Hello,

We make hoses, fittings and skimmer parts for home pools, and our dealers keep asking for a cleaner to sell with them. Please design us a suction pool cleaner that runs on the pool's own filter pump, with no other power. We plan on 40,000 a year. It is a middle-priced product: cost matters, but a cleaner that sticks in a corner comes back to us.

The pump draws 6 to 8 m³ an hour, with up to 0.3 bar of suction, through up to 12 m of our 38 mm hose. The hose ends in a plain male cuff, 38.1 mm outside, and must not wind itself up. The cleaner has to work over floors and walls of concrete, fibreglass and vinyl without marking them. It must turn back from the waterline by itself, and get away from steps, ladders and corners. Leaves, and seeds up to 15 mm across, must go through to the pump's basket.

It lives in chlorinated water and strong sun. Without its hose it should stay within 850 mm long, 480 mm wide and 670 mm high, and weigh no more than 3 kg dry, so that anyone can carry and store it. People will lift it out by the hose while it is still full of water. They should be able to clear a blockage and change worn parts at the poolside without tools.

We have moulding and extrusion lines, a toolroom, plastics welding and assembly benches. Local suppliers cover castings, pressings, turned and milled parts, rubber, springs, wire, sheet work and bar stock.

Regards,
Product manager, pool fittings

**Design reasoning**

## What the water has to do

Suction must move the cleaner, hold it to a wall and carry the dirt. At the low end, 6 m³/h is 1.67 litres a second. The cases that size things are a climb at that flow, the turn at the waterline, a 15 mm seed, and a lift by the hose. With about 1.5 kg of water inside, the lift is roughly 4 kg, or 40 N.

## Driving without wheels

A turbine with gears and wheels would steer well, but it puts fine clearances in dirty water and adds many wearing pieces. Stopping a moving water column needs one moving part, so I take that.

With a single tube, each stop would also check the hose: 12 m at 38 mm bore holds 13.6 kg of water. With two tubes, a flapper shuts one while the other opens, and the pump keeps drawing. A 42 mm tube with a 2 mm wall, 495 mm long, holds 0.56 kg. At 1.47 m/s that is 0.8 N s per stop, which pulls the cleaner along hose end first.

The tubes rise at 45°. At 30° the cleaner would be about 860 mm long, over the limit; at 60° it would stand about 690 mm high, also over. At 45° it is 762 by 595 mm.

## A flapper with no pin

The flapper is a 25° wedge, 94 mm long, in moulded TPU. Its round tip rocks in a notch between the two ports, and the walls of a 43° V are both seats and stops, so it swings 18°. Two low rails on a curved baffle, 0.4 mm from its end, hold it in the notch.

The baffle's inlet is 63 by 36 mm, longer than the flapper's end. On either seat 20 to 24 mm of its length stays open, so a 15 mm seed passes.

## Holding to a wall and still taking seeds

Ten channels in the footpad, 18 by 4.4 mm, scour the floor but are too low for seeds. Two side windows, 19 mm high, take the larger dirt that the wings gather. The channels give about 760 mm² and the windows 1,160 mm².

At 6 m³/h, with the jet contracting to 0.6 of that area, the water enters at 1.45 m/s and the pressure drops about 1 kPa. Over the 150 mm pad that is up to 19 N. The cleaner's weight under water is an estimated 270 g, so at a friction of 0.3 a wall asks about 9 N.

The 425 mm disc round the pad sets the width. A flat sheet would buckle where floor meets wall; 120 hollow pleats let the rim lengthen and shorten. Disc, pad and wings are TPU, soft against a liner. The disc turns freely between the pad and a flange on the body, with 0.9 mm of end play.

## Turning back at the waterline

A float fixed to the tubes would hold the cleaner upright but never turn it down. I put a hinged float on a sleeve, the pilot, which rolls 30° each way on the upper tube. The float's two barrels hold 264 cm³ of air: 2.6 N at about 240 mm from the pivot, up to 0.6 N m. It pitches through 140°, and at the surface it swings over and the cleaner dives.

The pilot needs a weight to roll it. A 350 g brass casting weighs 3.0 N in water and sits about 95 mm from the tube's axis, giving 286 N mm. The float takes back an estimated 130. On a wall, 45° off the upward course, 110 N mm is left. Bare PP bearings would take an estimated 68 of that, so the pilot runs on two PTFE liners, one round its socket and one round the tube. They carry about 13 N together at 22 mm radius, which at a friction of 0.1 takes 29 N mm; the float's rub on the tube adds about 8. In a dive, two cams on the float's shafts close on the lower tube and centre the pilot.

## Letting the hose turn

The hose socket tapers from 38.6 to 37.4 mm and grips the 38.1 mm cuff from about 15 mm in. The head is welded from two shells, so its outlet has a seam. A seamless HDPE cup hangs inside it as the bearing.

Suction seats the swivel's narrow nose on a PTFE washer. At 0.3 bar that is 28 N at 17 mm radius; with a friction of 0.1 it takes about 0.05 N m to turn. A bayonet cap traps the swivel.

## Getting past steps and ladders

A springy TPU strap bows from the body to the head, below the tubes. Twelve loose HDPE rollers on its 8 mm rod ride over edges that would catch between tube and floor. The wings fold on a thin, meandering groove.

## Materials and tooling at 40,000 a year

This volume pays for injection moulds:
- **ASA** for the body and head, which stand in the sun and are cemented or welded.
- **PP** for the pilot, dive float, cams, swivel and cap.
- **HDPE** for the baffle, bearing and rollers.

The tubes are PVC pipe, extruded and sawn. The two body weights are sawn from 16 by 8 mm stainless 316 bar, about 47 g each. The pilot's weight has to fill a curved pocket, so it is a gravity die casting. The washer is cut from sheet, and the pilot's two PTFE liners are turned.

The body would be best in one piece, but its throat and its tube sockets need cores 22° apart that meet at the valve. I split it into a main body and a manifold. Notch, seats, ports and sockets all stay in the manifold; the cemented laps lie upstream of the valve, where a leak only lets in more pool water.

## Putting it together and taking it apart

1. Cement the manifold into the body, drop in the flapper, snap in the baffle and press in the weights.
2. Stretch the disc over the foot, then the footpad. The pad's lip stretches 8% over the body's flange.
3. Latch the wings round the neck and snap in the strap with its rollers.
4. Weld the weight into the pilot and snap the float on with its cams, then snap in the two liners. Push the pilot on until a hook catches its ring.
5. Push in both tubes; the lower one locks the hook. Fit the head with its bearing, washer, swivel and cap.

The tubes are dry push fits, twisted out by hand. There are no cables; the hose is the only supply.

## Check against the brief

- **Size:** met, 762 by 425 by 595 mm against 850 by 480 by 670 mm.
- **Mass:** met on an estimated 2.4 kg against 3 kg, to be weighed.
- **Hose cuff:** the fit is met by size; its grip is to be tested.
- **Hose not winding up:** to be tested against the swivel's 0.05 N m.
- **15 mm seeds:** met once inside, through a 19 mm window and about 20 mm of open inlet. A seed on the floor must first get over the disc's rim, which is to be tested.
- **Leaves:** not shown. Whether they fold through the windows and the inlet without lodging at the flapper is to be tested.
- **Walls:** to be tested. The 19 N assumes that the whole pressure drop falls at the pad's edge.
- **Waterline:** to be tested. On a dead straight climb the weight gives only about 55 N mm even at full roll, less than the 68 that bare PP would take. Against the 37 N mm left with the liners, it finishes a roll once the flapper's jolts have brought the pilot about 20° over. At the centre it still gives nothing: whether the friction is low enough, and whether the jolts suffice, is to be tried on a wall. If they don't, the pilot must get a device that pushes it off its centre before release.
- **Steps, ladders and corners; no marks:** to be tested.
- **Lift by the hose:** to be tested. Each tube should hold about 150 N wet, against 20 N.
- **No tools:** to be tested for head, tubes, pilot, disc and footpad, which are meant to come off by hand. Missed for the flapper, because the baffle's catches sit in holes 5.8 by 3.6 mm and need a blunt pin. Before release the baffle must get catches that finger and thumb can release through the foot's mouth; their hold, and the room they leave for seeds, are to be worked out, and the baffle's mould changes. The model still has the catches that need a pin. For the wings, strap, rollers and pilot liners, how a hand frees their catches is still to be worked out.
- **Chlorine and sun:** ageing to be tested. The brass contains a little lead, and relies on its welded cover to stay out of the water; that weld must be tested for leaks.
- **Cost:** not costed; parts, moulds and assembly are to be priced before release. The split body adds a mould and a cementing step, and the pilot's liners add two turned parts.

design.py (build123d, millimetres) builds the pieces and their assembly, and ends with product, the parts list, where each made piece names the folder of its shop programs. Its other words: bodies: what moves as one, the first standing still; joins: how the copies of a body hold; joints: a tree, each at 0 in the pose drawn; holds_by: the pair that keeps a setting, or hand, or load; stops: copies that meet at the end of a range; order: each copy with the way it comes from, and how far; show: about six seconds of the product at work; along: threaded on before the wire is fixed; yearly: how many are made in a year; spec: the ratings, loads, sizes and flows of such a product; turn: leaves its place by turning. Part 1 of 2:

FILE: design.py
import functools
import math

from build123d import *


# ---- Layout. The tubes rise toward -x; "along" is measured up the tubes from the flapper's tip.
RAKE = 45
FLAPPER_TIP = (-75, 0, 121)
TUBE_D, TUBE_WALL, TUBE_LENGTH = 42, 2, 495
TUBE_PITCH = 58
TUBE_OFF = TUBE_PITCH / 2
TUBE_FOOT = 16
SOCKET_DEPTH = 28
SOCKET_BORE, SOCKET_MOUTH, SOCKET_GRIP = 41.9, 43.8, 18  # a dry push fit for the 42 mm tube, and the length that grips
WEDGE_BORE, WEDGE_LENGTH = 41.6, 2
DRAFT = 1
FIN_DRAFT = 0.6

# ---- Main body
BODY_MOUTH = TUBE_FOOT + SOCKET_DEPTH
NOTCH_R = 4.2  # the flapper's tip rocks in it
UPPER_SEAT, LOWER_SEAT = 20, 23  # degrees from the tubes' direction
CHAMBER_WALL = 3
CORE_LEAN, FRONT_LEAN = 22.7, 23.4  # degrees from upright
HULL_TOP = 132
HULL_HALF = (32, 29)  # at the floor, at the top
CHAMBER_HALF = 25.3  # at the notch
THROAT_HALF = (29.2, 27.6)
NECK_R, NECK_WALL = 53.4, 2.4
FOOT_Z, FOOT_TOP, FOOT_R = 5.6, 8, 58  # the flange that the footpad grips, wider than the disc's hole
DISC_FLANGE_Z, DISC_FLANGE_R = 18.6, 60
FIN_T = 3
SEAM_Z, CEMENT_GAP = (30, 84.2), 0.05  # the seam lies below the lower seat and under the top fin
DUCT_R, PORT_R, PORT_DRAFT, DUCT_END = 23.5, 20, 1.5, -94
ROOF_ALONG, ROOF_R, ROOF_CROWN_R, ROOF_WALL = 24, 340, 120, 2.8  # each duct's roof sweeps in toward the wedge
DUCT_FLAT = [(-7, 24), (-9.5, 21.3), (-95, 17.8)]  # along, half width
PORT_FLAT = [(18, 19.7), (-95, 15)]
PORT_HEAD, PORT_HEAD_SIZE = (-9.6, -8.1), (13, 20)  # where the upper and the lower port begin
TIE_ALONG, TIE_HALF = 13, 20
JOURNAL_D, JOURNAL_Z = 47.8, (19, 23)  # the pilot's lower bearing
HOOK_ROOT, HOOK_X, HOOK_T, HOOK_W, HOOK_BARB = 31, 1, 2.4, 4.4, 2.8
# height, nose, corner, half width, shoulder, tail, half width at the tail
FIN_ROWS = [(86, 29, 21, 34, -58, -99, 17), (73.5, 35, 26, 36, -54, -104, 12), (61.5, 41, 30, 37, -50, -91, 12)]
# height above the wings' collar, and the rest as above
COLLAR_FIN_ROWS = [(4.3, 46, 33, 38, -40, -58, 27), (-1.7, 51, 33, 43, -36, -59, 27)]
GATE_FLAT, GATE_PAD_Z = (51.8, 0, 46), 16.5
WINDOW = [(-13, 22), (28, 22), (21, 41), (1, 41)]  # one on each side: it takes the dirt that the wings gather
WINDOW_POSTS = (-20, 31)
WEIGHT_RIB_X = 24.8
STRAP_RIBS, STRAP_RIB_TIP, STRAP_RIB_HALF = (-27, -37.5, -48, -58.5), -72, 14
TONGUE_OFF, TONGUE_T, TONGUE_W = -63.5, 3, 18
SLOT_PLAY = 0.3

# ---- Flapper, baffle and body weights
FLAPPER_R, FLAPPER_TIP_R, FLAPPER_W, FLAPPER_WEDGE = 90, 4, 50, 25
FLAPPER_CHEEK, FLAPPER_WEB, FLAPPER_END, FLAPPER_CROWN = 7, 5, 8, 0.6
RIPPLE_PITCH, RIPPLE_HEIGHT = 18, 3
DIMPLE_D, DIMPLE_DEPTH, DIMPLE_PITCH = 9, 5, (12, 30)
FLAPPER_SWING = UPPER_SEAT + LOWER_SEAT - FLAPPER_WEDGE
BAFFLE_R, BAFFLE_T = 91, 3
BAFFLE_ENDS = (-39, 34.7)
BAFFLE_HALF = (28.55, 28)
RAIL_Y, RAIL_W, RAIL_H = 21.5, 2, 0.6
BAFFLE_CATCHES, CATCH_W, CATCH_PROUD = (-34, 29), 4, 1
# The inlet is longer than the flapper's end, so that either tube gets water, and lies off the chamber's middle toward the upper seat.
INLET_SIZE, INLET_OFF, INLET_CORNER, INLET_RIM = (63, 36), -0.5, 6, 4
BODY_WEIGHT, BODY_WEIGHT_AT = (46, 16, 8), (40, 12.4)  # a length of 16 x 8 flat bar; its middle (y, z)
GRIP_RIBS, GRIP_RIB_T, GRIP = (-16, 0, 16), 2.2, 0.1

# ---- Footpad and disc
PAD_R, PAD_MOUTH_R, PAD_TOP = 75, 40, 10
PAD_COLLAR_R, PAD_COLLAR_TOP = (53.6, 55.4), 16.6
TREADS, TREAD_GAP, TREAD_DEPTH, PAD_SOLE, PAD_WALL, PAD_RIM = 10, 18, 4.4, 6.4, 2.8, 2.4
DISC_R, DISC_HOLE_R, DISC_T = 212.5, 56, 2.5
DISC_BEAD_R, DISC_BEAD_TOP = 68, 16.2
DISC_SEAT_Z, DISC_SMOOTH_R, DISC_SMOOTH_Z = 10.2, 127, 3
PLEATS = 120
PLEAT_INNER, PLEAT_OUTER = (5, 2.2, 8.4), (7.6, 2.6, 10)  # root width, crest width, crest height
FOLD_INNER, FOLD_OUTER = (1.6, 1, 4.6), (3.4, 1.2, 6.6)

# ---- Wings: span, rear edge, front edge, crown, lower edge, rear run, front run, shoulder radius, lean
WING_T, WING_RIM = 2, 4
WING_ROWS = [(47, -45, 54, 48.4, 26, 12, 17, 4, 0), (67, -42, 55, 47.2, 22, 13, 17, 7, 0), (87, -39, 56, 45.6, 18, 15, 18, 11, 0),
             (107, -35, 57, 43.8, 14, 16, 19, 15, 1), (127, -30, 57, 42, 12, 17, 20, 19, 3), (147, -23, 56, 40.2, 16.5, 18, 19, 23, 8),
             (167, -18, 56, 38.6, 18, 19, 20, 27, 15), (187, -13, 55, 37.6, 18.5, 20, 21, 31, 22)]
WING_STEP = 4  # the row from which the lower edge climbs over the pleats
WING_LIP, WING_LIP_T = (190.5, -17, 59, 42.6, 18.5, 22, 23, 30, 22), 3
WING_NOSE = [(27, -45, 57, 48.2, 30, 12, 3.5, 2, 0), (31, -45, 57, 48.4, 29, 12, 6, 2.5, 0), (38, -45, 56, 48.4, 27.6, 12, 11, 3, 0)]
WING_NOSE_SIDE = [(26, 44), (28.6, 33, 10), (36, 24)]
EJECTOR_PAD_D, EJECTOR_PAD_H, EJECTOR_PADS = 4.4, 4, [(55.2, 51, 25.6), (-45.2, 53, 25.2)]
WING_TIP_PLAN = [(-70, 140), (-27, 160), (-6, 210), (49, 210), (62, 166)]
WING_TIP_SIDE = [(160, 10), (170, 15.8), (191, 18.4, 15), (204.2, 50)]
COLLAR_Z, COLLAR_T = 47.1, 2.6
COLLAR_FRONT, COLLAR_REAR = 54, -64
COLLAR_TOE, COLLAR_HEEL = 37, -50.3  # where it bears on the front and the back of the body
COLLAR_KNEE, COLLAR_TAIL, COLLAR_DROP = -37.5, -52, 10.5
LATCH_Y, LATCH_STEM, LATCH_HEAD, LATCH_PLAY = (-7, 0, 8), 4, 7, 0.15  # root, barbs and tip of each arrow; its widths
HINGE_X, HINGE_Y, HINGE_TABS, HINGE_T = (-30, 34), (42.5, 45.5), 7, 1.7

# ---- Pilot: x is across the tubes from the upper tube's axis, z is along them
PILOT_ROLL = 30
PILOT_WALL, STOP_WALL = 2.5, 3.5  # the loop's sides are the roll stops
RING_D, RING_BORE, RING_TOP = 54, 47.8, 48
SLEEVE_D, SLEEVE_BORE, SLEEVE_TOP = 48, 42.9, 116
LINER_BORES, LINER_T, LINER_H = (48.2, 42.5), 0.9, 6.8  # the lower liner runs on the socket's journal, the upper on the tube
LINER_SEAT, LINER_LIP = 8, 0.25  # the groove's depth from the pilot's end, and the lip that holds the liner in it
LOOP_Z, LOOP_R, LOOP_HALF, LOOP_CORNER = (18, 38), 117, 56, 14
LOOP_WINDOW_R = 82.5
GABLE = 42
EAR_Z, EAR_Y, EAR_R = 90, (49, 51.8), 11
CAM_NOTCH_X, CAM_NOTCH_Z = -9, 79  # lets the cams swing past the upper tube
STAY_T, STAY_RELIEF = 3, (23.3, 39, 13)  # thickness; inner edge, outer edge and height of the cut below it
PIVOT_OFF, PIVOT_ALONG = -2, 102
LID_T, LID_LAND, POCKET_WALL = 1.8, 0.9, 2
WEIGHT_H, WEIGHT_PLAY, WEIGHT_DRAFT, CRUSH_RIBS = 16.2, 0.4, 1.5, (-27, -9, 9, 27)
END_PLAY = 0.7

# ---- Dive float: z runs from the pivot to the caps
FLOAT_SWING = 140
FLOAT_WALL, BARREL_WALL = 2.3, 2.8
BARREL_X, BARREL_Y = -15, 79
BARREL_Z, BARREL_R = (160, 313), (18.5, 20.5)
BARREL_RIBS, ARM_RIBS = (172, 196, 232, 274, 302), (41, 52, 67, 87, 110, 138)
RIB_PROUD, RIB_ROOT, RIB_CREST = 1.5, 2.6, 1.4
ARM_START, ARM_SIZE = 24, (9.5, 4.2)
EYE_R, EYE_Y, EYE_RECESS = 13, (52.2, 59.8), (17, 2.6)
BRIDGE_Z, BRIDGE_X, BRIDGE_R, BRIDGE_HALF = (165, 303), 10, 60, 6.4
BRIDGE_SPAN_R = 51
CAP_R, CAP_RIM, CAP_DOME = 23, 4, 9
CAM_SET = 37  # degrees from the arm to the lobe's stem
CAM_JOURNAL_D = 14
PRONG_W, PRONG_T, PRONG_OUT, PRONG_BARB = 7.5, 1.7, 5.8, 0.7  # thin enough for a finger and thumb
KEY_HALF, KEY_T, KEY_STEP, KEY_PLAY = 6.4, 4, 0.8, 0.1
CAM_COLLAR_D, CAM_COLLAR_T = 17, 1.5
CAM_FACE, CAM_REACH, CAM_W = 19.9, 19, 8
LOBE_W, LOBE_T = 8, 3
NOSE_X, NOSE_Y, NOSE_TOP, NOSE_LEAD = (3.6, 6.8), 9, 29, 3  # long enough to meet a fully rolled pilot at 60 degrees

# ---- Swivel head: z runs up from the mouths of its sockets
HEAD_ALONG = TUBE_FOOT + TUBE_LENGTH - SOCKET_DEPTH
HEAD_WALL = 2.5
HEAD_SOCKET_D, HEAD_BEAD_D = 48, 51
HEAD_SEAM = 32
HOOD_Z, HOOD_R, HOOD_HALF = 26, 52.5, 23.6
KNOT_Z, KNOT_R, KNOT_SECTION = 67, 31.5, (15.5, 29)
OUTLET_D, OUTLET_Z = 52.4, (98, 127.5)
HEAD_RIBS, HEAD_RIB_TIP, HEAD_RIB_HALF = (11.5, 21, 30.5), -64.5, 11
EGG_X, EGG_R, EGG_WALL = 85, 25, 3
STALK_Z, STALK_T = (14.4, 20.2), 3
EGG_Z, EGG_SEAM = (-7.5, 64.5), 22
SWIVEL_CAP_D, SWIVEL_CAP_Z = 56.6, (107, 134)
LUG_Z, LUG_R, LUG_FROM, LUG_ARC, LUG_TURN, LUG_DETENT = 113, 25.45, 6, 38, 46, 0.3  # the cap's bayonet
CAP_TAB = (1.6, 3, 3)
BEARING_FLOOR, BEARING_WALL, BEARING_FLANGE_T, BEARING_PLAY = 109, 1.4, 1.2, 0.2
THROAT_D, THRUST_D, WASHER_D, WASHER_T = 33, 36.4, 43, 1
FLASH_TRAP = (0.6, 1.5)
SWIVEL_FOOT = BEARING_FLOOR + BEARING_WALL + WASHER_T
SWIVEL_FLANGE_Z, SWIVEL_LIP = (129.2, 131.4), 131.8
SWIVEL_D, SWIVEL_TOP, SWIVEL_FLANGE_D = 47, 165, 50.4
HOSE_SOCKET, HOSE_TAPER = (37.4, 38.6), 36  # grips the male cuff of a 38 mm (1 1/2 inch) pool hose from 15 mm in

# ---- Bumper strap
ROD_D = 8
STRAP_KNEE_ALONG, STRAP_RISE = -22, 7
BLADE_LENGTH, BLADE_T, BLADE_W = 62, 4.6, 21
STRAP_STRAIGHT, STRAP_BOW_R, STRAP_BOW_END = 80, 262, 58
ROLLERS, ROLLER_D, ROLLER_PITCH, ROLLER_LENGTH, ROLLER_BORE = 12, 20, 25.3, 24, 9.6
ROLLER_NOSE_D, ROLLER_NOSE, ROLLER_CUP_D, ROLLER_CUP_DEPTH = 13, 3, 14.6, 6
RETAINER_LENGTH, RETAINER_WEB, RETAINER_BORE = 14, 4.4, 8.1
BARB_D, BARB_LENGTH, END_BARBS, TONGUE_BARB_W = 9, 2.6, (8, 14, 20), 4
TENON_T, TENON_LENGTH = 5, 4  # two flats on the rod's end clock the adaptor
ADAPTOR_BORE = (8.1, 8.5)  # at the floor, at the mouth
ADAPTOR_OFF, ADAPTOR_ALONG = -58, 490
ADAPTOR_D, ADAPTOR_SOCKET, ADAPTOR_W, ADAPTOR_T = 12.6, (7, 36), 12, 5


def sin(degrees):
    return math.sin(math.radians(degrees))


def cos(degrees):
    return math.cos(math.radians(degrees))


def tan(degrees):
    return math.tan(math.radians(degrees))


def between(ends, share):
    return ends[0] + (ends[1] - ends[0]) * share


TUBES = Plane(FLAPPER_TIP, x_dir=(sin(RAKE), 0, cos(RAKE)), z_dir=(-cos(RAKE), 0, sin(RAKE)))
TUBES_SIDE = Plane(FLAPPER_TIP, x_dir=TUBES.x_dir, z_dir=(0, -1, 0))
DOWN_THROAT = (sin(CORE_LEAN), 0, -cos(CORE_LEAN))


def on_tubes(across, y, along):
    return TUBES.from_local_coords((across, y, along))


# ---------------------------------------------------------------- sketches and features that pieces share

def outline(points, plane=Plane.XY):
    """A polygon; a third number rounds that corner."""
    with BuildSketch(plane) as shape:
        Polygon(*[p[:2] for p in points], align=None)
        for x, y, radius in [p for p in points if len(p) > 2]:
            fillet(shape.vertices().sort_by_distance((x, y, 0))[0], radius)
    return shape.sketch


def both_sides(points):
    """The corners of an outline that is symmetric about x, from those at +y."""
    return [*points, *[(p[0], -p[1], *p[2:]) for p in reversed(points) if p[1]]]


def turned(points, axis=Axis.Z, plane=Plane.XZ):
    """A solid of revolution from its half section."""
    with BuildPart() as solid:
        revolve(outline(points, plane), axis)
    return solid.part


def fin(plane, shape, thick=FIN_T):
    """A flat rib that thins toward both sides, for a mould that opens along y."""
    reach = 65
    edge = thick / 2 - reach * tan(FIN_DRAFT)
    across = Plane(plane.origin, x_dir=plane.y_dir, z_dir=plane.x_dir)
    with BuildPart() as rib:
        extrude(plane * shape, thick, both=True)
        extrude(outline(both_sides([(-reach, edge), (0, thick / 2), (reach, edge)]), across), 130, both=True, mode=Mode.INTERSECT)
    return rib.part


def circle(radius, plane=Plane.XY):
    with BuildSketch(plane) as shape:
        Circle(radius)
    return shape.sketch


def socket_bore(mouth, way):
    """The seat of a drive tube, open toward way along z: a funnel, the length that grips, and a locking taper that stops the tube.
    A tube that is on the small side goes on into the taper until it is tight too."""
    seat = mouth - way * SOCKET_DEPTH
    floor = seat - way * WEDGE_LENGTH
    return turned([(0, floor), (WEDGE_BORE / 2, floor), (SOCKET_BORE / 2, seat), (SOCKET_BORE / 2, seat + way * SOCKET_GRIP),
                   (SOCKET_MOUTH / 2, mouth), (0, mouth)])


def swept_round(points, start, arc):
    """A half section turned about z through an arc."""
    with BuildPart() as segment:
        revolve(outline(points, Plane.XZ.rotated((0, 0, start))), Axis.Z, arc)
    return segment.part


# ---------------------------------------------------------------- main body

def chamber_side(grow):
    """The V of the valve chamber from the side: the notch and the two seats."""
    r, far = NOTCH_R + grow, 175
    upper = (r * cos(UPPER_SEAT), r * sin(UPPER_SEAT))
    lower = (-r * cos(LOWER_SEAT), r * sin(LOWER_SEAT))
    with BuildSketch(TUBES_SIDE) as side:
        with BuildLine():
            ThreePointArc(lower, (0, r), upper)
            Polyline(upper, (upper[0] + far * sin(UPPER_SEAT), upper[1] - far * cos(UPPER_SEAT)), (0, -far - 40),
                     (lower[0] - far * sin(LOWER_SEAT), lower[1] - far * cos(LOWER_SEAT)), lower)
        make_face()
    return side.sketch


def hull_plan(z, radius, halves, corner):
    """The body seen from above at height z: flat sides and a round front that leans back."""
    centre, half = -(z - FOOT_TOP) * tan(FRONT_LEAN), between(halves, z / HULL_TOP)
    front = centre + math.sqrt(radius ** 2 - half ** 2)
    with BuildSketch(Plane.XY.offset(z)) as plan:
        with BuildLine():
            ThreePointArc((front, -half), (centre + radius, 0), (front, half))
            Polyline((front, half), (-100, half), (-100, -half), (front, -half))
        make_face()
        fillet(plan.vertices().group_by(Axis.X)[-1], corner)
    return plan.sketch


def catch_angle(across):
    return math.degrees(math.asin(across / (BAFFLE_R + BAFFLE_T / 2)))


def on_lower_seat(down, behind):
    """A point from the side, so far down the lower seat and so far behind its face."""
    out = NOTCH_R + behind
    return -out * cos(LOWER_SEAT) - down * sin(LOWER_SEAT), out * sin(LOWER_SEAT) - down * cos(LOWER_SEAT)


def fin_plan(nose, corner, half, shoulder, tail, tail_half):
    return outline(both_sides([(nose + (nose - corner) * 0.35, 0, 38), (corner + 2, half, 9), (shoulder, half, 12), (tail, tail_half, 3)]))


def collar_fin(above, *plan):
    """The wings' collar lies between two of these, which step down with it at the rear."""
    with BuildPart() as rib:
        extrude(collar_side(above - FIN_T / 2, above + FIN_T / 2), 45, both=True, taper=FIN_DRAFT)
        extrude(fin_plan(*plan), HULL_TOP, mode=Mode.INTERSECT)
    return rib.part


@functools.cache
def hull():
    """The wedge of the valve chamber, running down into the neck, and its five fins."""
    with BuildPart() as body:
        extrude(chamber_side(CHAMBER_WALL), 50, both=True, taper=FIN_DRAFT)
        loft([hull_plan(z, NECK_R, HULL_HALF, 6) for z in (FOOT_Z + 1, HULL_TOP)], mode=Mode.INTERSECT)
        fillet([e for e in body.edges() if abs(e.center().Y) > 27 and e.center().Z > 60 and e.center().X < -20], 2)
        add([fin(Plane.XY.offset(z), fin_plan(*plan)) for z, *plan in FIN_ROWS])
        add([collar_fin(*row) for row in COLLAR_FIN_ROWS])
    return body.part


@functools.cache
def beyond_seam():
    """What lies above the top fin's underside or behind the lower seat's face belongs to the manifold."""
    low, high = ([(-60, z - 60 * tan(FIN_DRAFT)), (0, z), (60, z - 60 * tan(FIN_DRAFT)), (60, HULL_TOP), (-60, HULL_TOP)] for z in SEAM_Z)
    with BuildPart() as share:
        extrude(outline([on_lower_seat(*p) for p in ((-20, 0), (110, 0), (110, 60), (-20, 60))], TUBES_SIDE), 55, both=True)
        extrude(outline(low, Plane.YZ), 150, both=True, mode=Mode.INTERSECT)
        extrude(outline(high, Plane.YZ), 120, both=True)
    return share.part


def upright_rib(x, corners):
    return fin(Plane((x, 0, 0), x_dir=(0, 0, -1), z_dir=(1, 0, 0)), outline(both_sides([(-z, half) for z, half in corners])), 2.8)


def grip_ribs():
    """Low ribs on all four sides of each pocket in the foot, between which the body weights are pressed."""
    (y, z), (length, width, thick) = BODY_WEIGHT_AT, BODY_WEIGHT

    def pair(plane, gap, end):
        side = [(gap / 2 + 1.6, end + 1), (gap / 2, end - 2)]
        return [fin(plane, outline(both_sides([(way * a, b) for a, b in side])), GRIP_RIB_T) for way in (1, -1)]
    with BuildPart() as ribs:
        for x in GRIP_RIBS:
            add(pair(Plane((x, 0, z), x_dir=(0, 0, -1), z_dir=(1, 0, 0)), thick - GRIP, y + width / 2))
        add(pair(Plane.XY.offset(z), length - GRIP, y + width / 2 - 3))
    return ribs.part


@functools.cache
def body_skin():
    with BuildPart() as body:
        add(hull())
        # the foot: a flange for the footpad, one above the disc, and ribs that make the weights' pockets
        add(fin(Plane.XY.offset(FOOT_Z), circle(FOOT_R), 2 * (FOOT_TOP - FOOT_Z)))
        add(fin(Plane.XY.offset(DISC_FLANGE_Z), circle(DISC_FLANGE_R), 3.4))
        half = math.sqrt(NECK_R ** 2 - (WEIGHT_RIB_X + 1.2) ** 2)
        add([upright_rib(x, [(FOOT_Z + 1, half), (DISC_FLANGE_Z, half)]) for x in (-WEIGHT_RIB_X, WEIGHT_RIB_X)])
        add(grip_ribs())
        extrude(outline([(-NECK_R, FOOT_Z + 1), (-35, FOOT_Z + 1), (-39, DISC_FLANGE_Z), (-NECK_R, DISC_FLANGE_Z)], Plane.XZ), 1.2, both=True)
        add([upright_rib(x, [(DISC_FLANGE_Z, 42), (COLLAR_Z + COLLAR_FIN_ROWS[-1][0], 39)]) for x in WINDOW_POSTS])
        split(bisect_by=Plane.XY.offset(FOOT_Z))
        # a flat on the lowest fin's nose takes the gate
        split(bisect_by=Plane(GATE_FLAT, z_dir=(-cos(CORE_LEAN), 0, -sin(CORE_LEAN))))
        # bosses round the front catches of the baffle
        with Locations(TUBES.location * Rot(0, -catch_angle(BAFFLE_CATCHES[1]), 0) * Pos(0, 0, -BAFFLE_R - BAFFLE_T / 2)):
            with Locations(Rot(90, 0, 0), Rot(-90, 0, 0)):
                with Locations((0, 0, 27)):
                    Cone(4.2, 3.9, 5, align=(Align.CENTER, Align.CENTER, Align.MIN))
        add(beyond_seam(), mode=Mode.SUBTRACT)
        # a side window under each wing, and the holes that the baffle's catches snap into
        with BuildPart(mode=Mode.SUBTRACT):
            for way in (1, -1):
                extrude(outline([(*p, 2) for p in WINDOW], Plane.XZ.offset(26 * way)), 7, dir=(0, -way, 0))
                for across in BAFFLE_CATCHES:
                    with Locations(TUBES.location * Rot(0, -catch_angle(across), 0) * Pos(0, 30 * way, -BAFFLE_R - BAFFLE_T / 2)):
                        Box(CATCH_W + 1.8, 7, BAFFLE_T + 0.6)
    return body.part


def throat(inset=0):
    """The room inside the body, from its mouth up through its open top."""
    before = [(-20, 0), (180, 0), (180, -130), (-20, -130)]
    with BuildPart() as room:
        loft([hull_plan(z, NECK_R - NECK_WALL - inset, [half - inset for half in THROAT_HALF], 3) for z in (0, SEAM_Z[1] + 2)])
        extrude(outline([on_lower_seat(down, behind + 20 * inset) for down, behind in before], TUBES_SIDE), 35, both=True, mode=Mode.INTERSECT)
    return room.part


def make_main_body():
    with BuildPart() as body:
        add(body_skin())
        add(throat(), mode=Mode.SUBTRACT)
    return body.part


def duct(way, radius, taper, wall, flats):
    """The upper (1) or lower (-1) duct, or its port: a tapering round with a swept roof and a flat on each side."""
    top = TUBE_FOOT + 2
    centre = way * (TUBE_OFF + DUCT_R + 0.2 - ROOF_R)
    roof = Axis((centre, 0, ROOF_ALONG), (0, way, 0))
    with BuildPart() as passage:
        loft([circle(radius - (top - z) * tan(taper), Plane((way * TUBE_OFF, 0, z), x_dir=(-way, 0, 0))) for z in (top, DUCT_END / 2, DUCT_END)])
        crown = circle(ROOF_CROWN_R - wall, Plane((centre + way * (ROOF_R - ROOF_CROWN_R), 0, ROOF_ALONG), x_dir=(-way, 0, 0)))
        revolve(crown, roof, 30, mode=Mode.INTERSECT)
        for side in (1, -1):
            corners = [(side * y, z) for z, y in (*flats, (flats[-1][0], 25), (flats[0][0], 25))]
            extrude(outline(corners, Plane.YZ), 60, both=True, mode=Mode.SUBTRACT)
    return passage.part


def pilot_hook():
    """Springs over the pilot's ring and keeps it down on its socket; once the lower tube is in, the hook can't give way."""
    back, root, under = HOOK_X - HOOK_T, DUCT_R - 1 - TUBE_OFF, RING_TOP + END_PLAY
    heel, tip = TUBE_D / 2 + 1 - TUBE_OFF, HOOK_X + HOOK_BARB
    side = [(root, HOOK_ROOT - 8), (HOOK_X, HOOK_ROOT - 3), (HOOK_X, under), (tip, under), (tip, under + 0.8), (HOOK_X - 0.5, under + 5.5, 1),
            (heel + 3, under + 5.5, 2), (heel, under + 2.5), (heel, under + 0.5), (back, under - 1, 1), (back, HOOK_ROOT, 1.5), (root, HOOK_ROOT)]
    with BuildPart() as hook:
        extrude(outline(side, Plane.XZ), HOOK_W / 2, both=True)
    return hook.part


@functools.cache
def manifold_skin():
    with BuildPart() as laps:
        # the chamber's side walls run on down inside the body's, with a lead-in on their edge
        lead = [(BAFFLE_R, THROAT_HALF[1]), (BAFFLE_R - 3, THROAT_HALF[0])]
        add(Pos(FLAPPER_TIP) * turned(both_sides([*lead, (0, THROAT_HALF[0])]), Axis.Y, Plane.XY))
        add(throat(CEMENT_GAP), mode=Mode.INTERSECT)
    with BuildPart() as manifold:
        add(TUBES.to_local_coords((hull() & beyond_seam()) + laps.part))
        # two ducts, each ending in a tube's socket
        add([duct(way, DUCT_R, DRAFT, 0, DUCT_FLAT) for way in (1, -1)])
        with Locations((TUBE_OFF, 0, TUBE_FOOT + 2), (-TUBE_OFF, 0, TUBE_FOOT + 2)):
            Cylinder(DUCT_R, SOCKET_DEPTH - 2, align=(Align.CENTER, Align.CENTER, Align.MIN))
        low, high = JOURNAL_Z
        add(Pos(TUBE_OFF, 0) * turned([(0, low), (DUCT_R - 0.2, low), (JOURNAL_D / 2, low + 0.5), (JOURNAL_D / 2, high),
                                       (DUCT_R - 0.2, high + 2), (0, high + 2)]))
        # a tie and a web between the sockets
        add(fin(Plane.XY.offset(TIE_ALONG), outline(both_sides([(TIE_HALF + 1, TIE_HALF), (-TIE_HALF - 1, TIE_HALF)])), 2.6))
        extrude(outline([(-8, 0), (8, 0), (8, TIE_ALONG), (-8, TIE_ALONG)], Plane.XZ), 1.2, both=True)
        add(pilot_hook())
        # a pad just under the pilot's ring takes the gate
        extrude(circle(2, Plane((TUBE_OFF + JOURNAL_D / 2, 0, GATE_PAD_Z), z_dir=(-1, 0, 0))), 2)
        # the ribs that take the strap's tongue
        add([fin(Plane.XY.offset(z), outline(both_sides([(-32, 17), (STRAP_RIB_TIP, STRAP_RIB_HALF, 4), (STRAP_RIB_TIP - 1, 0)])))
             for z in STRAP_RIBS])
    return manifold.part


@functools.cache
def valve_chamber():
    """The V in which the flapper rocks."""
    deep = BAFFLE_R + 20
    halves = [(CHAMBER_HALF, NOTCH_R + 1), (CHAMBER_HALF + deep * tan(FIN_DRAFT), -deep)]
    with BuildPart() as chamber:
        extrude(TUBES.to_local_coords(chamber_side(0)), 35, both=True)
        extrude(outline([*halves, *[(-y, z) for y, z in reversed(halves)]], Plane.YZ), 70, both=True, mode=Mode.INTERSECT)
    return chamber.part


def port_heads():
    """Blunts the edge at which each port meets its seat."""
    half, length = PORT_HEAD_SIZE
    with BuildPart() as heads:
        for way, along in zip((1, -1), PORT_HEAD):
            with BuildSketch(Plane.YZ):
                with Locations((0, along - length)):
                    Ellipse(half, length)
            extrude(amount=way * (TUBE_OFF - 8))
    return heads.part


@functools.cache
def manifold_ports():
    """The tubes' seats, the ports that lead from them through the flapper's seats, and the strap's slot."""
    with BuildPart() as ports:
        for way in (1, -1):
            add([duct(way, PORT_R, PORT_DRAFT, ROOF_WALL, PORT_FLAT), Pos(way * TUBE_OFF, 0) * socket_bore(BODY_MOUTH, 1)])
        with BuildSketch(Plane.XY.offset(STRAP_RIBS[-1] - FIN_T)):
            with Locations((TONGUE_OFF, 0)):
                Rectangle(TONGUE_T + SLOT_PLAY, TONGUE_W + SLOT_PLAY)
        extrude(amount=STRAP_RIBS[0] - STRAP_RIBS[-1] + 2 * FIN_T, taper=-FIN_DRAFT)
    return ports.part


def make_tube_manifold():
    """Notch, seats, ducts and sockets in one moulding. Its side walls lap inside the body's, upstream of the valve, so that the seam seals nothing."""
    with BuildPart() as manifold:
        add(manifold_skin())
        for room in (valve_chamber(), manifold_ports(), port_heads()):
            add(room, mode=Mode.SUBTRACT)
    return manifold.part


def make_flapper():
    """An unpinned wedge: two cheeks, a rippled web and a dimpled end, crowned so that its corners can't wedge."""
    half = FLAPPER_WEDGE / 2
    root = (FLAPPER_TIP_R * cos(half), FLAPPER_TIP_R * sin(half))
    reach = FLAPPER_R - FLAPPER_CROWN
    corner = half + math.degrees(math.asin((NOTCH_R - 0.03) / reach))
    end = (reach * sin(corner), -reach * cos(corner))
    inner, top, bottom = FLAPPER_W / 2 - FLAPPER_CHEEK, -7, FLAPPER_END - FLAPPER_R

    def pocket(way):
        with BuildPart() as hollow:
            with BuildSketch(Plane.XZ):
                with BuildLine():
                    web = Spline([(way * FLAPPER_WEB / 2 + RIPPLE_HEIGHT / 2 * sin(90 * k) * (k > 3), -RIPPLE_PITCH / 4 * k) for k in range(20)])
                    Polyline(web @ 1, (way * 30, (web @ 1).Y), (way * 30, 0), web @ 0)
                make_face()
            extrude(amount=FLAPPER_W, both=True)
            mouth = outline([(y, z, 3) for y, z in ((-inner, top), (inner, top), (inner, bottom), (-inner, bottom))], Plane.YZ.offset(way * 25))
            extrude(mouth, 25, dir=(-way, 0, 0), taper=DRAFT, mode=Mode.INTERSECT)
        return hollow.part

    with BuildPart() as flapper:
        with BuildSketch(Plane.XZ):
            with BuildLine():
                ThreePointArc((-root[0], root[1]), (0, FLAPPER_TIP_R), root)
                Line(root, end)
                ThreePointArc(end, (0, -FLAPPER_R), (-end[0], end[1]))
                Line((-end[0], end[1]), (-root[0], root[1]))
            make_face()
        extrude(amount=FLAPPER_W, both=True)
        edge = FLAPPER_W / 2 - 30 * tan(FIN_DRAFT)
        extrude(outline(both_sides([(-30, edge), (0, FLAPPER_W / 2), (30, edge)])), 100, both=True, mode=Mode.INTERSECT)
        add([pocket(1), pocket(-1)], mode=Mode.SUBTRACT)
        with Locations((0, 0, -FLAPPER_R)):
            with GridLocations(*DIMPLE_PITCH, 3, 2):
                Cone(DIMPLE_D / 2 + 0.2, DIMPLE_D / 2 - 0.2, DIMPLE_DEPTH + 0.6, align=(Align.CENTER, Align.CENTER, Align.MIN), mode=Mode.SUBTRACT)
    return flapper.part


def make_baffle_plate():
    """Curved round the flapper's tip, with an offset inlet, four sprung catches and two rails that keep the flapper in its notch."""
    def half(x):
        return between(BAFFLE_HALF, (x - BAFFLE_ENDS[0]) / (BAFFLE_ENDS[1] - BAFFLE_ENDS[0]))
    rear, front = BAFFLE_ENDS
    under = BAFFLE_R + BAFFLE_T
    with BuildPart() as baffle:
        with BuildSketch(Plane.XZ):
            Circle(under)
        extrude(amount=35, both=True)
        with BuildSketch() as plan:
            add(outline(both_sides([(rear, half(rear)), (front - 3, half(front - 3)), (front, half(front) - 7)])))
            for x, end in zip(BAFFLE_CATCHES, BAFFLE_ENDS):
                with Locations((x, 0)):
                    Rectangle(CATCH_W, 2 * (half(x) + CATCH_PROUD))
                with Locations((end, half(x) - 3.2), (end, 3.2 - half(x))):
                    SlotOverall(52, 1.4, mode=Mode.SUBTRACT)
        extrude(plan.sketch, -100, mode=Mode.INTERSECT)
        # a lead-in ramp on each catch
        for x in BAFFLE_CATCHES:
            radial = Plane.YZ.rotated((0, -catch_angle(x), 0))
            for way in (1, -1):
                ramp = [(way * half(x), -BAFFLE_R), (way * (half(x) + CATCH_PROUD + 0.1), 0.4 - under), (way * 33, 0.4 - under), (way * 33, 1 - BAFFLE_R)]
                extrude(outline(ramp, radial), CATCH_W, both=True, mode=Mode.SUBTRACT)
        # the inlet and its rim
        mouth = Plane((INLET_OFF, 0, -under - INLET_RIM))
        with BuildSketch(mouth):
            RectangleRounded(INLET_SIZE[0] + 4, INLET_SIZE[1] + 4, INLET_CORNER + 2)
        extrude(amount=15, taper=-DRAFT)
        extrude(circle(under + INLET_RIM - 0.1, Plane.XZ), 35, both=True, mode=Mode.INTERSECT)
        top, rail = BAFFLE_R + 0.05, RAIL_W / 2
        face = [(top, 35), (top, RAIL_Y + rail + 0.3), (BAFFLE_R - RAIL_H, RAIL_Y + rail), (BAFFLE_R - RAIL_H, RAIL_Y - rail), (top, RAIL_Y - rail - 0.3)]
        add(turned(both_sides([*reversed(face), (0, 35)]), Axis.Y, Plane.XY), mode=Mode.SUBTRACT)
        with BuildSketch(mouth):
            RectangleRounded(*INLET_SIZE, INLET_CORNER)
        extrude(amount=18, taper=DRAFT, mode=Mode.SUBTRACT)
    return baffle.part


def make_body_weight():
    """Pressed in between the flanges of the foot, behind the footpad's collar."""
    with BuildPart() as weight:
        Box(*BODY_WEIGHT)
    return weight.part


def make_footpad():
    """Its deep groove takes the body's flange."""
    inner, outer = PAD_COLLAR_R
    wall = FOOT_R + PAD_WALL
    with BuildPart() as pad:
        add(turned([(PAD_MOUTH_R, 0), (PAD_R - 0.1, 0, 2), (PAD_R, PAD_SOLE), (PAD_R - 0.1, PAD_TOP - 0.8, 1.2), (PAD_R - 2.6, PAD_TOP - 0.5, 0.8),
                    (PAD_R - 3, PAD_SOLE, 1.5), (wall + 0.4, PAD_SOLE, 1.5), (wall, PAD_TOP, 1), (outer, PAD_TOP), (outer - 0.1, PAD_COLLAR_TOP),
                    (inner + 0.8, PAD_COLLAR_TOP), (inner, PAD_COLLAR_TOP - 1.5), (inner, FOOT_TOP + 0.05), (FOOT_R, FOOT_TOP + 0.05),
                    (FOOT_R, FOOT_Z), (PAD_MOUTH_R + 0.3, FOOT_Z)]))
        # channels between the tread's pads let the dirt in
        with BuildSketch():
            with PolarLocations((PAD_MOUTH_R + PAD_R) / 2, TREADS, 180 / TREADS):
                Rectangle(PAD_R - PAD_MOUTH_R + 10, TREAD_GAP)
        extrude(amount=TREAD_DEPTH, taper=10, mode=Mode.SUBTRACT)
        # each pad is cored out to a rim
        rim = [(r, r * tan(180 / TREADS) - (TREAD_GAP / 2 + PAD_RIM) / cos(180 / TREADS), 0.8) for r in (PAD_R - PAD_RIM - 1, PAD_MOUTH_R + 5)]
        with BuildSketch():
            with PolarLocations(0, TREADS):
                add(outline(both_sides(rim)))
        extrude(amount=TREAD_DEPTH - 0.8, taper=DRAFT, mode=Mode.SUBTRACT)
    return pad.part


def pleat(inner, outer, start):
    """One radial fold, from its section where it starts and at the rim."""
    def section(x, root, crest, height):
        return outline([(-root / 2, 0), (root / 2, 0), (crest / 2, height), (-crest / 2, height)], Plane.YZ.offset(x))
    flare = (inner[0] - inner[1]) * DISC_SMOOTH_Z / (inner[2] - DISC_SMOOTH_Z)
    with BuildPart() as fold:
        loft([section(start, inner[0] + flare / 2, inner[1], inner[2]), section(DISC_R + 1, *outer)], ruled=True)
        split(bisect_by=Plane((start, 0, DISC_SMOOTH_Z), z_dir=(1, 0, -0.5)))
    return fold.part


@functools.cache
def disc_skin():
    with BuildPart() as disc:
        add(turned([(0, 0), (DISC_R + 2, 0), (DISC_R + 2, DISC_T - 0.3), (DISC_SMOOTH_R, DISC_SMOOTH_Z + DISC_T),
                    (DISC_BEAD_R + 0.6, DISC_SEAT_Z + DISC_T),
                    (DISC_BEAD_R, DISC_BEAD_TOP, 1), (0, DISC_BEAD_TOP)]))
        crest = pleat(PLEAT_INNER, PLEAT_OUTER, DISC_SMOOTH_R - 0.5)
        with PolarLocations(0, PLEATS):
            add(crest)
        Cone(DISC_R, DISC_R - 3, 20, align=(Align.CENTER, Align.CENTER, Align.MIN), mode=Mode.INTERSECT)
    return disc.part


@functools.cache
def disc_underside():
    """The hole, the shallow cone over the footpad and the hollow of each pleat."""
    with BuildPart() as under:
        add(turned([(0, 0), (DISC_R - 20, 0), (DISC_SMOOTH_R, DISC_SMOOTH_Z), (DISC_BEAD_R, DISC_SEAT_Z), (DISC_HOLE_R + 0.2, DISC_SEAT_Z),
                    (DISC_HOLE_R, DISC_BEAD_TOP), (0, DISC_BEAD_TOP)]))
        hollow = pleat(FOLD_INNER, FOLD_OUTER, DISC_SMOOTH_R + 6)
        with PolarLocations(0, PLEATS):
            add(hollow)
    return under.part


def make_pleated_disc():
    with BuildPart() as disc:
        add(disc_skin())
        add(disc_underside(), mode=Mode.SUBTRACT)
    return disc.part


# ---------------------------------------------------------------- wings

def wing_face(row, lift):
    """The corners of a wing's section, lift above the middle of its wall."""
    span, rear, front, crown, edge, rear_run, front_run, shoulder, lean = row
    high = (crown - edge) / cos(lean)
    a, b = (lift * math.tan(math.atan2(high, run) / 2) for run in (rear_run, front_run))
    return [(rear - WING_RIM, lift), (rear - a, lift, 2 - lift), (rear + rear_run - a, high + lift, shoulder + lift),
            (front - front_run + b, high + lift, shoulder + lift), (front + b, lift, 2 - lift), (front + WING_RIM, lift)]


def wing_plane(row):
    span, edge, lean = row[0], row[4], row[8]
    return Plane((0, span, edge), x_dir=(1, 0, 0), z_dir=(0, -cos(lean), sin(lean)))


def wing_section(row, wall=WING_T):
    return outline([*wing_face(row, wall / 2), *reversed(wing_face(row, -wall / 2))], wing_plane(row))


def collar_side(low, high):
    """The collar from the side: level, then a step down behind the body's duct."""
    line = [(70, COLLAR_Z), (COLLAR_KNEE, COLLAR_Z), (COLLAR_TAIL, COLLAR_Z - COLLAR_DROP), (-75, COLLAR_Z - COLLAR_DROP)]
    return outline([*[(x, z + high) for x, z in line], *[(x, z + low) for x, z in reversed(line)]], Plane.XZ)


def collar_plan(grow=0):
    root = WING_ROWS[0][0]
    return outline(both_sides([(COLLAR_FRONT + grow, 14, 20), (47 + grow, 33 + grow / 2, 25), (36 + grow, root + 1), (-33 - grow, root + 1),
                               (-48 - grow, 43 + grow, 10), (COLLAR_REAR - grow, 28, 10)]))


@functools.cache
def wing_channel():
    with BuildPart() as nose:
        loft([wing_section(row) for row in (*WING_NOSE, WING_ROWS[0])])
        extrude(collar_plan(1.6), 60, mode=Mode.SUBTRACT)
        extrude(outline([*WING_NOSE_SIDE, (20, 24)], Plane.YZ), 80, mode=Mode.SUBTRACT)
        split(bisect_by=Plane.YZ)
    with BuildPart() as channel:
        for rows in (WING_ROWS[:WING_STEP + 1], WING_ROWS[WING_STEP:]):
            loft([wing_section(row) for row in rows])
        loft([wing_section(WING_ROWS[-1]), wing_section(WING_LIP, WING_LIP_T)], ruled=True)
        extrude(outline([(-70, 40), *WING_TIP_PLAN, (70, 140), (70, 40)]), 60, mode=Mode.INTERSECT)
        extrude(outline([(0, 0), (160, 0), *WING_TIP_SIDE, (0, 60)], Plane.YZ), 80, both=True, mode=Mode.INTERSECT)
        add(nose.part)
        # an ejector pad at the foot of each flank
        with Locations(*EJECTOR_PADS):
            Cone(EJECTOR_PAD_D / 2, EJECTOR_PAD_D / 2 - 0.3, EJECTOR_PAD_H, align=(Align.CENTER, Align.CENTER, Align.MIN))
    return channel.part


def left_of_latches(grow):
    """The left wing's share of the collar from above: each of its two straps ends in an arrow with hooked barbs."""
    root, barb, tip = LATCH_Y
    stem, head = LATCH_STEM / 2 + grow, LATCH_HEAD / 2 + grow
    arrow = [(stem, root + grow), (stem, barb - grow), (head, barb - 0.5 - grow), (head, barb + 1.5), (stem / 2, tip + 6 * grow)]
    arrow += [(-x, y) for x, y in reversed(arrow)]
    middles = ((COLLAR_FRONT + COLLAR_TOE) / 2, (COLLAR_REAR + COLLAR_HEEL) / 2)
    return outline([(80, -60), (80, root + grow), *[(middle + x, y) for middle in middles for x, y in arrow], (-80, root + grow), (-80, -60)])


def wing(way):
    """An arched channel on half a collar. Pushed in between the two lowest fins, the left half's arrows snap into the right half's forks."""
    neck = between(HULL_HALF, COLLAR_Z / HULL_TOP) + 0.4
    with BuildSketch() as plan:
        add(collar_plan())
        add(outline(both_sides([(COLLAR_TOE, 9, 20), (33.8, 19), (27, neck, 3), (COLLAR_HEEL, neck)])), mode=Mode.SUBTRACT)
        add(left_of_latches(LATCH_PLAY if way > 0 else 0), mode=Mode.SUBTRACT if way > 0 else Mode.INTERSECT)
    with BuildPart() as part:
        extrude(plan.sketch, 60, dir=(0, 0, 1))
        extrude(collar_side(0, COLLAR_T), 60, both=True, mode=Mode.INTERSECT)
        add(wing_channel() if way > 0 else wing_channel().mirror(Plane.XZ))
        # the meandering groove along which the wing flexes
        step = (HINGE_X[1] - HINGE_X[0]) / HINGE_TABS
        line = [(HINGE_X[0] + step * (k + end), way * HINGE_Y[1 - k % 2]) for k in range(HINGE_TABS) for end in (0.12, 0.88)]
        groove = [*[(x, y + 0.7) for x, y in line], *[(x, y - 0.7) for x, y in reversed(line)]]
        extrude(outline(groove, Plane.XY.offset(COLLAR_Z + HINGE_T)), COLLAR_T, mode=Mode.SUBTRACT)
    return part.part


def make_right_wing():
    return wing(1)


def make_left_wing():
    return wing(-1)


# ---------------------------------------------------------------- tubes and pilot

def make_drive_tube():
    with BuildPart() as tube:
        with BuildSketch():
            Circle(TUBE_D / 2)
            Circle(TUBE_D / 2 - TUBE_WALL, mode=Mode.SUBTRACT)
        extrude(amount=TUBE_LENGTH)
    return tube.part


def gable(radius, half, corner):
    """The roof that a band makes over the upper tube: its apex and one shoulder."""
    return [(radius / cos(GABLE), 0, radius), ((radius - half * sin(GABLE)) / cos(GABLE), half, corner)]


def loop_plan(inset, z, beyond=0, within=LOOP_R, side=0):
    """The pilot's loop, inset from its outside and by side more at its sides, between two radii about the upper tube."""
    half = LOOP_HALF - inset - side
    with BuildSketch(Plane.XY.offset(z)) as plan:
        add(outline(both_sides([*gable(RING_D / 2 + 1 - inset, half, 25 - inset), (-57, half, 30 - inset), (-125, half - 22)])))
        Circle(min(within, LOOP_R - inset), mode=Mode.INTERSECT)
        if beyond:
            Circle(beyond, mode=Mode.SUBTRACT)
        for corner in [v for v in plan.vertices() if v.X < -63 and v.Y]:
            fillet(plan.vertices().sort_by_distance(corner)[0], LOOP_CORNER - inset if corner.X < -90 else 1.6)
    return plan.sketch


def liner_groove(bore, end, way):
    """Half section of a liner's groove, from the pilot's end past the lip to the shoulder."""
    r = bore / 2 + LINER_T
    return [(r + x, end - way * deep) for x, deep in ((0.1, 0), (-LINER_LIP, 0.5), (-LINER_LIP, 0.8), (0.1, 1.1), (0.03, LINER_SEAT))]


def ear_plan(inset, z):
    with BuildSketch(Plane.XY.offset(z)) as plan:
        add(outline(both_sides([*gable(SLEEVE_D / 2 + 0.8 - inset, EAR_Y[1] - inset, 22 - inset), (-48 - inset, EAR_Y[1] - inset)])))
    return plan.sketch


@functools.cache
def pilot_skin():
    x = PIVOT_OFF - TUBE_OFF
    with BuildPart() as ears:
        extrude(ear_plan(0, EAR_Z), SLEEVE_TOP - EAR_Z)
        with BuildSketch(Plane.XZ) as side:
            Polygon((30, EAR_Z), (30, SLEEVE_TOP), (x + 12, SLEEVE_TOP), (x, PIVOT_ALONG + EAR_R), (x, PIVOT_ALONG - EAR_R), (x + 12, EAR_Z),
                    align=None)
            with Locations((x, PIVOT_ALONG)):
                Circle(EAR_R)
                Circle(CAM_JOURNAL_D / 2 + 0.2, mode=Mode.SUBTRACT)
        extrude(side.sketch, 60, both=True, mode=Mode.INTERSECT)
    with BuildPart() as pilot:
        add(fin(Plane.XY.offset(LOOP_Z[0]), loop_plan(0, 0), 2 * (LOOP_Z[1] - LOOP_Z[0])))
        split(bisect_by=Plane.XY.offset(LOOP_Z[0]))
        add(turned([(0, LOOP_Z[1] - 1), (RING_D / 2, LOOP_Z[1] - 1), (RING_D / 2, RING_TOP, 0.4), (SLEEVE_D / 2, RING_TOP, 0.6),
                    (SLEEVE_D / 2, EAR_Z), (0, EAR_Z)]))
        add(ears.part)
    return pilot.part


@functools.cache
def pilot_lower_rooms():
    """The loop's windows, the weight's pocket and the bore, which bears only on a liner at each end: on the socket's journal and on the tube."""
    low, high = LOOP_Z
    lean = (high - low) * tan(FIN_DRAFT)
    with BuildPart() as rooms:
        loft([loop_plan(PILOT_WALL - grow, z, within=LOOP_WINDOW_R + grow, side=STOP_WALL - PILOT_WALL) for z, grow in ((low, lean), (high, 0))])
        add(turned([(0, low), (RING_D / 2 - 0.4 - lean, low), (RING_D / 2 - 0.4, high), (0, high)]), mode=Mode.SUBTRACT)
        # a stay from the ring to each side, and the roof's root
        extrude(outline([(-15, low), (-13.4, low), (-13.4 + lean, high), (-15 - lean, high)], Plane.XZ), 60, both=True, mode=Mode.SUBTRACT)
        extrude(outline([(11, low), (40, low), (40, high), (11 - lean, high)], Plane.XZ), 60, both=True, mode=Mode.SUBTRACT)
        add(turned([(0, low), *liner_groove(LINER_BORES[0], low, -1), (RING_BORE / 2 + 0.2, low + LINER_SEAT), (RING_BORE / 2, BODY_MOUTH),
                    (SLEEVE_BORE / 2 + 0.65, BODY_MOUTH), (SLEEVE_BORE / 2, SLEEVE_TOP - 1), (0, SLEEVE_TOP - 1)]))
        add(weight_pocket())
        extrude(weight_plan(-LID_LAND, low), LID_T)
    return rooms.part


def weight_pocket():
    """Its ribs are crushed by the weight as the cover is welded down, so that nothing rattles; drawn as crushed."""
    low, high = LOOP_Z
    with BuildPart() as ribs:
        with Locations(*[(-LOOP_R, y, high) for y in CRUSH_RIBS]):
            Box(LOOP_R, 1, 2 * (high - low - LID_T - 1))
        loft([weight_plan(WEIGHT_PLAY - 0.03 + z * tan(WEIGHT_DRAFT), low + LID_T + z) for z in (0, WEIGHT_H)], mode=Mode.SUBTRACT)
    with BuildPart() as pocket:
        loft([weight_plan(0, low), weight_plan((high - low) * tan(FIN_DRAFT), low + LID_T + WEIGHT_H + WEIGHT_PLAY)])
        add(ribs.part, mode=Mode.SUBTRACT)
    return pocket.part


def weight_plan(inset, z):
    return loop_plan(POCKET_WALL + inset, z, beyond=LOOP_WINDOW_R + POCKET_WALL + 0.2 + inset)

@functools.cache
def pilot_upper_rooms():
    """The upper liner's groove, the room under the ears' band and the notch for the cams."""
    lean = (SLEEVE_TOP - EAR_Z) * tan(FIN_DRAFT)
    wall = EAR_Y[1] - EAR_Y[0]
    notch = [(CAM_NOTCH_X, CAM_NOTCH_Z), (CAM_NOTCH_X + 0.6, SLEEVE_TOP)]
    with BuildPart() as rooms:
        loft([ear_plan(wall, EAR_Z), ear_plan(wall - lean, SLEEVE_TOP)])
        add(turned([(0, EAR_Z), (SLEEVE_D / 2, EAR_Z), (SLEEVE_D / 2 - lean, SLEEVE_TOP), (0, SLEEVE_TOP)]), mode=Mode.SUBTRACT)
        extrude(outline([(7.5, EAR_Z), (40, EAR_Z), (40, SLEEVE_TOP), (7.5 + lean, SLEEVE_TOP)], Plane.XZ), 60, both=True, mode=Mode.SUBTRACT)
        # a stay under the band braces each ear against a knock on the float
        stay = [notch[0], (CAM_NOTCH_X + STAY_T, CAM_NOTCH_Z), (CAM_NOTCH_X + STAY_T - 0.4, SLEEVE_TOP), notch[1]]
        extrude(outline(stay, Plane.XZ), 60, both=True, mode=Mode.SUBTRACT)
        add(turned([(0, SLEEVE_TOP - LINER_SEAT), *reversed(liner_groove(LINER_BORES[1], SLEEVE_TOP, 1)), (0, SLEEVE_TOP)]))
        extrude(outline([(-30, CAM_NOTCH_Z), *notch, (-30, SLEEVE_TOP)], Plane.XZ), 27, both=True)
    return rooms.part


def stay_reliefs():
    """The stays are cut back toward the sleeve, where the band would not hide them."""
    inner, outer, high = STAY_RELIEF
    with BuildPart() as cuts:
        for way in (1, -1):
            corners = [(way * inner, EAR_Z - 1), (way * outer, EAR_Z - 1), (way * inner, EAR_Z + high, 1)]
            extrude(outline(corners, Plane.YZ.offset(CAM_NOTCH_X + STAY_T + 0.1)), 50, dir=(-1, 0, 0), taper=-FIN_DRAFT)
    return cuts.part


def make_pilot():
    with BuildPart() as pilot:
        add(pilot_skin())
        add(pilot_lower_rooms(), mode=Mode.SUBTRACT)
        add(pilot_upper_rooms(), mode=Mode.SUBTRACT)
        add(stay_reliefs(), mode=Mode.SUBTRACT)
    return pilot.part


def make_pilot_weight():
    """Fills its pocket: it outweighs the dive float about the upper tube, and holds the disc flat against the floats' lift."""
    with BuildPart() as weight:
        loft([weight_plan(WEIGHT_PLAY + z * tan(WEIGHT_DRAFT), z) for z in (0, WEIGHT_H)])
    return weight.part


def make_weight_cover():
    """Its whole edge melts into the rebate of the pilot's pocket, as a shear joint; drawn as welded."""
    with BuildPart() as cover:
        extrude(weight_plan(-LID_LAND, 0), LID_T)
    return cover.part


def liner(bore):
    """A slippery ring for the pilot's bore, with a lead-in at its outer end."""
    r = bore / 2
    with BuildPart() as ring:
        add(turned([(r, 0), (r + LINER_T, 0), (r + LINER_T, LINER_H), (r + LINER_T - LINER_LIP, LINER_H), (r, LINER_H - 0.9)]))
    return ring.part


def make_lower_liner():
    return liner(LINER_BORES[0])


def make_upper_liner():
    return liner(LINER_BORES[1])


# ---------------------------------------------------------------- dive float

def arm_at(z):
    """Middle (x, y) and half sizes of a tapering arm."""
    share = (z - ARM_START) / (BARREL_Z[0] - ARM_START)
    end = BARREL_R[0] - 0.5
    return BARREL_X * share, between((sum(EYE_Y) / 2, BARREL_Y), share), between((ARM_SIZE[0], end), share), between((ARM_SIZE[1], end), share)


def ellipse(z, x, y, a, b):
    with BuildSketch(Plane.XY.offset(z)) as shape:
        with Locations((x, y)):
            Ellipse(a + 0.01, b)
    return shape.sketch


def rib_steps(places):
    return [(z + dz, proud) for z in places for dz, proud in ((-RIB_ROOT / 2, 0), (-RIB_CREST / 2, RIB_PROUD), (RIB_CREST / 2, RIB_PROUD),
                                                              (RIB_ROOT / 2, 0))]


def barrel_r(z):
    return between(BARREL_R, (z - BARREL_Z[0]) / (BARREL_Z[1] - BARREL_Z[0]))


def bridge_section(z, x, outer, half):
    """A bridge cut square to x: round outside, its flanks opening toward the tubes."""
    return outline([(30, z - half - 1), (outer, z - half, half - 0.4), (outer, z + half, half - 0.4), (30, z + half + 1)], Plane.YZ.offset(x))


def bridge(z, outer, half, leg):
    """Half of an arch, and its leg through points (x, outer edge)."""
    with BuildPart() as arch:
        revolve(bridge_section(z, BRIDGE_X, outer, half), Axis((BRIDGE_X, 0, 0), (0, 0, -1)), 90)
        loft([bridge_section(z, x, y, half + (BRIDGE_X - x) * tan(FIN_DRAFT)) for x, y in ((BRIDGE_X, outer), *leg)], ruled=True)
    return arch.part


def cross_wall(z, top, bottom):
    """A wall across the frame, drafted: its half thickness above the arms and below them."""
    with BuildPart() as wall:
        extrude(outline([(20, z - top), (20, z + top), (-45, z + bottom), (-45, z - bottom)], Plane.XZ), 110, both=True)
    return wall.part


def mirrored(half):
    with BuildPart() as whole:
        add(half)
        mirror(about=Plane.XZ)
    return whole.part


@functools.cache
def float_skin():
    knee, end = BARREL_Z
    inner, outer = EYE_Y
    middle = (inner + outer) / 2
    with BuildPart() as half:
        # ribbed barrel
        steps = [(barrel_r(z) + proud, z) for z, proud in rib_steps(BARREL_RIBS)]
        knee_rib = [(BARREL_R[0] + RIB_PROUD, knee), (BARREL_R[0] + RIB_PROUD, knee + RIB_CREST), (barrel_r(knee + 2), knee + 2)]
        weld_land = [(BARREL_R[1], end - 1.6), (BARREL_R[1] + 0.6, end - 1.2), (BARREL_R[1] + 0.6, end)]
        add(Pos(BARREL_X, BARREL_Y) * turned([(0, knee - 1), *knee_rib, *steps, *weld_land, (0, end)]))
        # ribbed arm, flat where it meets the eye
        sections = [ellipse(z, 0, middle, 8, 1.9) for z in (EYE_R - 4, ARM_START - 4)]
        for z, proud in [(ARM_START, 0), *rib_steps(ARM_RIBS), (knee + 0.5, 0)]:
            x, y, a, b = arm_at(z)
            sections.append(ellipse(z, x, y, a + proud, b + proud))
        loft(sections, ruled=True)
        extrude(outline([(inner + 0.5, EYE_R - 3), (outer - 0.5, EYE_R - 3), (outer - 0.5, ARM_START + 1), (inner + 0.5, ARM_START + 1)], Plane.YZ),
                1.2, both=True)
        # eye
        add(turned([(0, inner), (EYE_R - 2.6, inner + 0.1), (EYE_R - 2.4, middle - 1.4), (EYE_R, middle - 1.1), (EYE_R, middle + 1.1),
                    (EYE_R - 2.4, middle + 1.4),
                    (EYE_R - 2.6, outer), (0, outer)], Axis.Y, Plane.XY))
        # bridges, each with a web to the barrel and a drain slot
        for z in BRIDGE_Z:
            add(bridge(z, BRIDGE_R, BRIDGE_HALF, [(BARREL_X, BRIDGE_R + 7)]))
            web = [(BRIDGE_X + 8, BRIDGE_R - 2), (BARREL_X + 21, BRIDGE_R + 5), (BARREL_X + 18, BARREL_Y - 4), (BARREL_X + 5, BARREL_Y - 4),
                   (BARREL_X + 5, BRIDGE_R - 2)]
            add(extrude(outline(web, Plane.XY.offset(z)), 2, both=True, mode=Mode.PRIVATE) & cross_wall(z, 1, 1.7))
            with BuildSketch(Plane.YZ.offset(BRIDGE_X + 10)):
                with Locations((BRIDGE_R - 5.5, z)):
                    Rectangle(4.8, 2.4)
            extrude(amount=30, taper=-DRAFT, mode=Mode.SUBTRACT)
    return mirrored(half.part)


@functools.cache
def float_underside():
    """The span of the bridges, and the channels that core the bridges and arms from below."""
    def channel(z):
        x, y, a, b = arm_at(z)
        a, b = a - FLOAT_WALL, b - FLOAT_WALL
        with BuildSketch(Plane.XY.offset(z)) as shape:
            with BuildLine():
                top = EllipticalCenterArc((x, y), a + 0.01, b, start_angle=-90, arc_size=180)
                Polyline(top @ 1, (x - 25, y + b + 0.35), (x - 25, y - b - 0.35), top @ 0)
            make_face()
        return shape.sketch
    centre = TUBE_OFF + TUBE_D / 2 - PIVOT_OFF + 0.03 - BRIDGE_SPAN_R
    with BuildPart() as half:
        ends = (ARM_START + 0.3, BARREL_Z[0] - 1.5)
        loft([channel(z) for z in ends], ruled=True)
        add([cross_wall(z, 1.35, 0.7) for z in (*ends, *ARM_RIBS[1:])], mode=Mode.SUBTRACT)
        for z in BRIDGE_Z:
            flank = BARREL_Y - barrel_r(z)
            add(bridge(z, BRIDGE_R - FLOAT_WALL, BRIDGE_HALF - FLOAT_WALL, [(0, flank - 0.3), (BARREL_X - 10, flank + 0.1)]))
    with BuildPart() as under:
        add(mirrored(half.part))
        with BuildSketch(*[Plane.XY.offset(z) for z in BRIDGE_Z]):
            with BuildLine():
                span = CenterArc((centre, 0), BRIDGE_SPAN_R, -84, 168)
                Polyline(span @ 1, (BARREL_X - 10, BRIDGE_SPAN_R + 3), (BARREL_X - 10, -BRIDGE_SPAN_R - 3), span @ 0)
            make_face()
        extrude(amount=BRIDGE_HALF + 1.5, both=True)
    return under.part


def float_chambers():
    """The air in the two barrels."""
    low, end = BARREL_Z[0] + BARREL_WALL, BARREL_Z[1]
    room = turned([(0, low - 0.6), (barrel_r(low) - BARREL_WALL, low, 1), (BARREL_R[1] - BARREL_WALL, end), (0, end)])
    return [Pos(BARREL_X, way * BARREL_Y) * room for way in (1, -1)]


def key_plan(way, grow=0):
    """The blade by which the arm turns the cam. One corner is thicker, so that a cam goes in only its own eye, and one way round."""
    end, half = KEY_HALF + grow, KEY_T / 2 + grow
    corners = [(-end, -half), (end, -half), (end, half + KEY_STEP), (3, half + KEY_STEP), (2, half), (-end, half)]
    return [(x, way * y) for x, y in corners][::way]


def float_eye_bore(way):
    """A cross: one bar takes the cam's key, the other its prongs, whose barbs lie in the recess."""
    plane = Plane((0, way * (EYE_Y[0] - 0.5), 0), x_dir=(sin(CAM_SET), 0, cos(CAM_SET)), z_dir=(0, way, 0))
    length = EYE_Y[1] - EYE_Y[0] + 0.5
    with BuildSketch() as cross:
        Rectangle(PRONG_W + 4 * KEY_PLAY, 2 * (PRONG_OUT + KEY_PLAY))
        Polygon(*key_plan(way, KEY_PLAY), align=None)
    with BuildPart() as bore:
        extrude(plane * cross.sketch, length, dir=plane.z_dir)
        extrude(circle(EYE_RECESS[0] / 2, plane.offset(length)), -EYE_RECESS[1], taper=3)
    return bore.part


def make_dive_float():
    with BuildPart() as frame:
        add(float_skin())
        add(float_underside(), mode=Mode.SUBTRACT)
        add([*float_chambers(), float_eye_bore(1), float_eye_bore(-1)], mode=Mode.SUBTRACT)
    return frame.part
